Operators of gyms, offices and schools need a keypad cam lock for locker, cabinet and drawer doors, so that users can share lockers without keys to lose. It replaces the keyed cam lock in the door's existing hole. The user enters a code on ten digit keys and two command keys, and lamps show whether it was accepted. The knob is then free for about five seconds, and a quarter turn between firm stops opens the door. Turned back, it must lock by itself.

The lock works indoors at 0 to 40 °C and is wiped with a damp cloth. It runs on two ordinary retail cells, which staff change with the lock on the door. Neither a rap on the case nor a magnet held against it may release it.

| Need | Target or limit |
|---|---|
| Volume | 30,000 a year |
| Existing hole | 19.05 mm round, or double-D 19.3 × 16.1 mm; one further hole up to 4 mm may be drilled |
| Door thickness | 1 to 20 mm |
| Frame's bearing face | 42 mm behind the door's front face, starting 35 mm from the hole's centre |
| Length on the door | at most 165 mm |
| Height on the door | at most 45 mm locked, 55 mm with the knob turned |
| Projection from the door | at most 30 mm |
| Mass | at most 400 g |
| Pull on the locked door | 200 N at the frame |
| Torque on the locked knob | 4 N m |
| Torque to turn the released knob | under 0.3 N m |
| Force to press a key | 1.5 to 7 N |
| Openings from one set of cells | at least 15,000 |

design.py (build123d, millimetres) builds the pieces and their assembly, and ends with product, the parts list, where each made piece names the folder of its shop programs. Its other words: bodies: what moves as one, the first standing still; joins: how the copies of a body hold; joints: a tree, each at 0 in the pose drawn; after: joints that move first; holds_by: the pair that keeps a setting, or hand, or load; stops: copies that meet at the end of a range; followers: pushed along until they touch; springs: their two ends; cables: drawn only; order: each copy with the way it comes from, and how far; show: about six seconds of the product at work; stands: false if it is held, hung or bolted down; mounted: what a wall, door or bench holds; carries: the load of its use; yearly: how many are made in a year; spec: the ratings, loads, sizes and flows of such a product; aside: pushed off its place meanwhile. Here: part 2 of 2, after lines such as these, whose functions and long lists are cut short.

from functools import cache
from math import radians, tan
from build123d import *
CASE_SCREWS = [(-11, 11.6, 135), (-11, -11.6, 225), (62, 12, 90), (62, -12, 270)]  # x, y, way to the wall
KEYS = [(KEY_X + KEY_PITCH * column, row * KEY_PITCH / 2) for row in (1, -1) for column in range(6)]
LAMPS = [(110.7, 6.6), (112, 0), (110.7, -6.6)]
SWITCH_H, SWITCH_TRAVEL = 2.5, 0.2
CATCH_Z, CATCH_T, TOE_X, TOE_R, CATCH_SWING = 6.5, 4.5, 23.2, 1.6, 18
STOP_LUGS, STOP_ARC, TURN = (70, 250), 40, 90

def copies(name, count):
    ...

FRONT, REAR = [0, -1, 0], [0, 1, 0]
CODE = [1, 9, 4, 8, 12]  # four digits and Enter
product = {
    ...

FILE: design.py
    "order": [
        {"put": ["Housing-1"]},
        {"put": copies("Lamp lens", len(LAMPS)), "from": FRONT, "travel": 10},
        {"put": ["Keypad overlay-1"], "from": FRONT, "travel": 10},
        {"group": "knob", "steps": [{"put": ["Knob-1"]}, {"put": ["Badge-1"], "from": FRONT, "travel": 10}]},
        {"put": ["@knob"], "from": FRONT, "travel": 20},
        *[{"put": [name], "from": REAR, "travel": 20} for name in ("O-ring-1", "Driver-1", "Knob lock washer-1", "Knob screw-1")],
        {"group": "board", "steps": [
            {"put": ["Circuit board-1"]},
            *[{"put": pair, "from": FRONT, "travel": 10} for pair in zip(copies("Key switch", len(KEYS)), copies("Switch button", len(KEYS)))],
            {"put": copies("Battery contact", 2), "from": REAR, "travel": 10},
            {"put": copies("Cushion", 4), "from": FRONT, "travel": 10}]},
        {"group": "drive", "steps": [
            {"put": ["Gear motor-1", "Motor shaft-1"]},
            {"put": ["Eccentric-1"], "from": [-1, 0, 0], "travel": 15},
            {"put": ["Cushion-5"], "from": FRONT, "travel": 10}]},
        {"group": "chassis", "steps": [
            {"put": ["Back plate-1"]},
            {"put": ["Pivot pin-1"], "from": FRONT, "travel": 20},
            {"put": ["Barrel-1"], "from": FRONT, "travel": 50},
            {"put": ["Spindle-1"], "from": FRONT, "travel": 55},
            {"put": ["@drive"], "from": FRONT, "travel": 20},
            {"put": ["Catch-1"], "from": FRONT, "travel": 20},
            {"put": ["Catch spring-1"], "from": FRONT, "travel": 20},
            {"put": ["@board"], "from": FRONT, "travel": 20}]},  # the motor's leads are soldered to its back first
        {"put": ["@chassis"], "from": REAR, "travel": 25},  # it lies face up, with the motor run to open, and the housing is lowered over it
        {"put": copies("Case screw", len(CASE_SCREWS)), "from": REAR, "travel": 15},
        {"group": "batteries", "steps": [
            {"put": ["Battery drawer-1"]},
            {"put": ["Bridge contact-1"], "from": REAR, "travel": 15},
            {"put": ["Cell-2"], "path": [[0, 2.4, 2.7], [0, 15, 0]]},
            {"put": ["Cell-1"], "path": [[0, 2.7, -0.5], [0, 3, -1.3], [0, 10, 0]], "aside": {"Cell-2": [0, 0, -0.15]}}]},
        {"put": ["@batteries"], "from": [1, 0, 0], "travel": 55},
        {"put": ["Drawer screw-1"], "from": [0, 0, 1], "travel": 10},
        {"put": ["Packing washer-1"], "from": REAR, "travel": 20},
        {"put": ["Barrel nut-1"], "from": REAR, "travel": 20},
        {"put": ["Mounting screw-1"], "from": REAR, "travel": 15},
        {"put": ["Stop washer-1"], "from": REAR, "travel": 10},
        {"group": "cam", "steps": [{"put": ["Cam-1"]}, {"put": ["Cam spacer-1"], "from": FRONT, "travel": 10}]},
        {"put": ["@cam"], "from": REAR, "travel": 10},
        *[{"put": [name], "from": REAR, "travel": 15} for name in ("Cam washer-1", "Spring washer-1", "Cam screw-1")],
    ],
    "show": [
        *[{"move": {f"key {n}": depth}, "seconds": 0.15} for n in CODE for depth in (SWITCH_TRAVEL, 0)],
        {"light": True, "seconds": 0.4},
        {"move": {"motor": 180}, "seconds": 0.6},
        {"move": {"knob": TURN}, "seconds": 1.4},
        {"move": {"knob": 0}, "seconds": 1.4},
        {"move": {"motor": 0}, "seconds": 0.6},
        {"light": False, "seconds": 0.2},
    ],
    "stands": False,
    "mounted": ["Back plate-1", "Packing washer-1", "Mounting screw-1"],
    "carries": [{"on": ["Cam spacer-1"], "newtons": 222, "way": REAR}],
    "spec": {
        "volts": 3,
        "mates": [["Barrel-1", "M19x1"]],
        "loads": [{"joint": "knob", "newton_metres": 5}],
        "work": [{"drive": "motor", "by": "motor", "out": "catch", "travel": CATCH_SWING, "rated": 30}, {"drive": "knob", "by": "finger", "out": "knob", "travel": TURN}],
    },
}
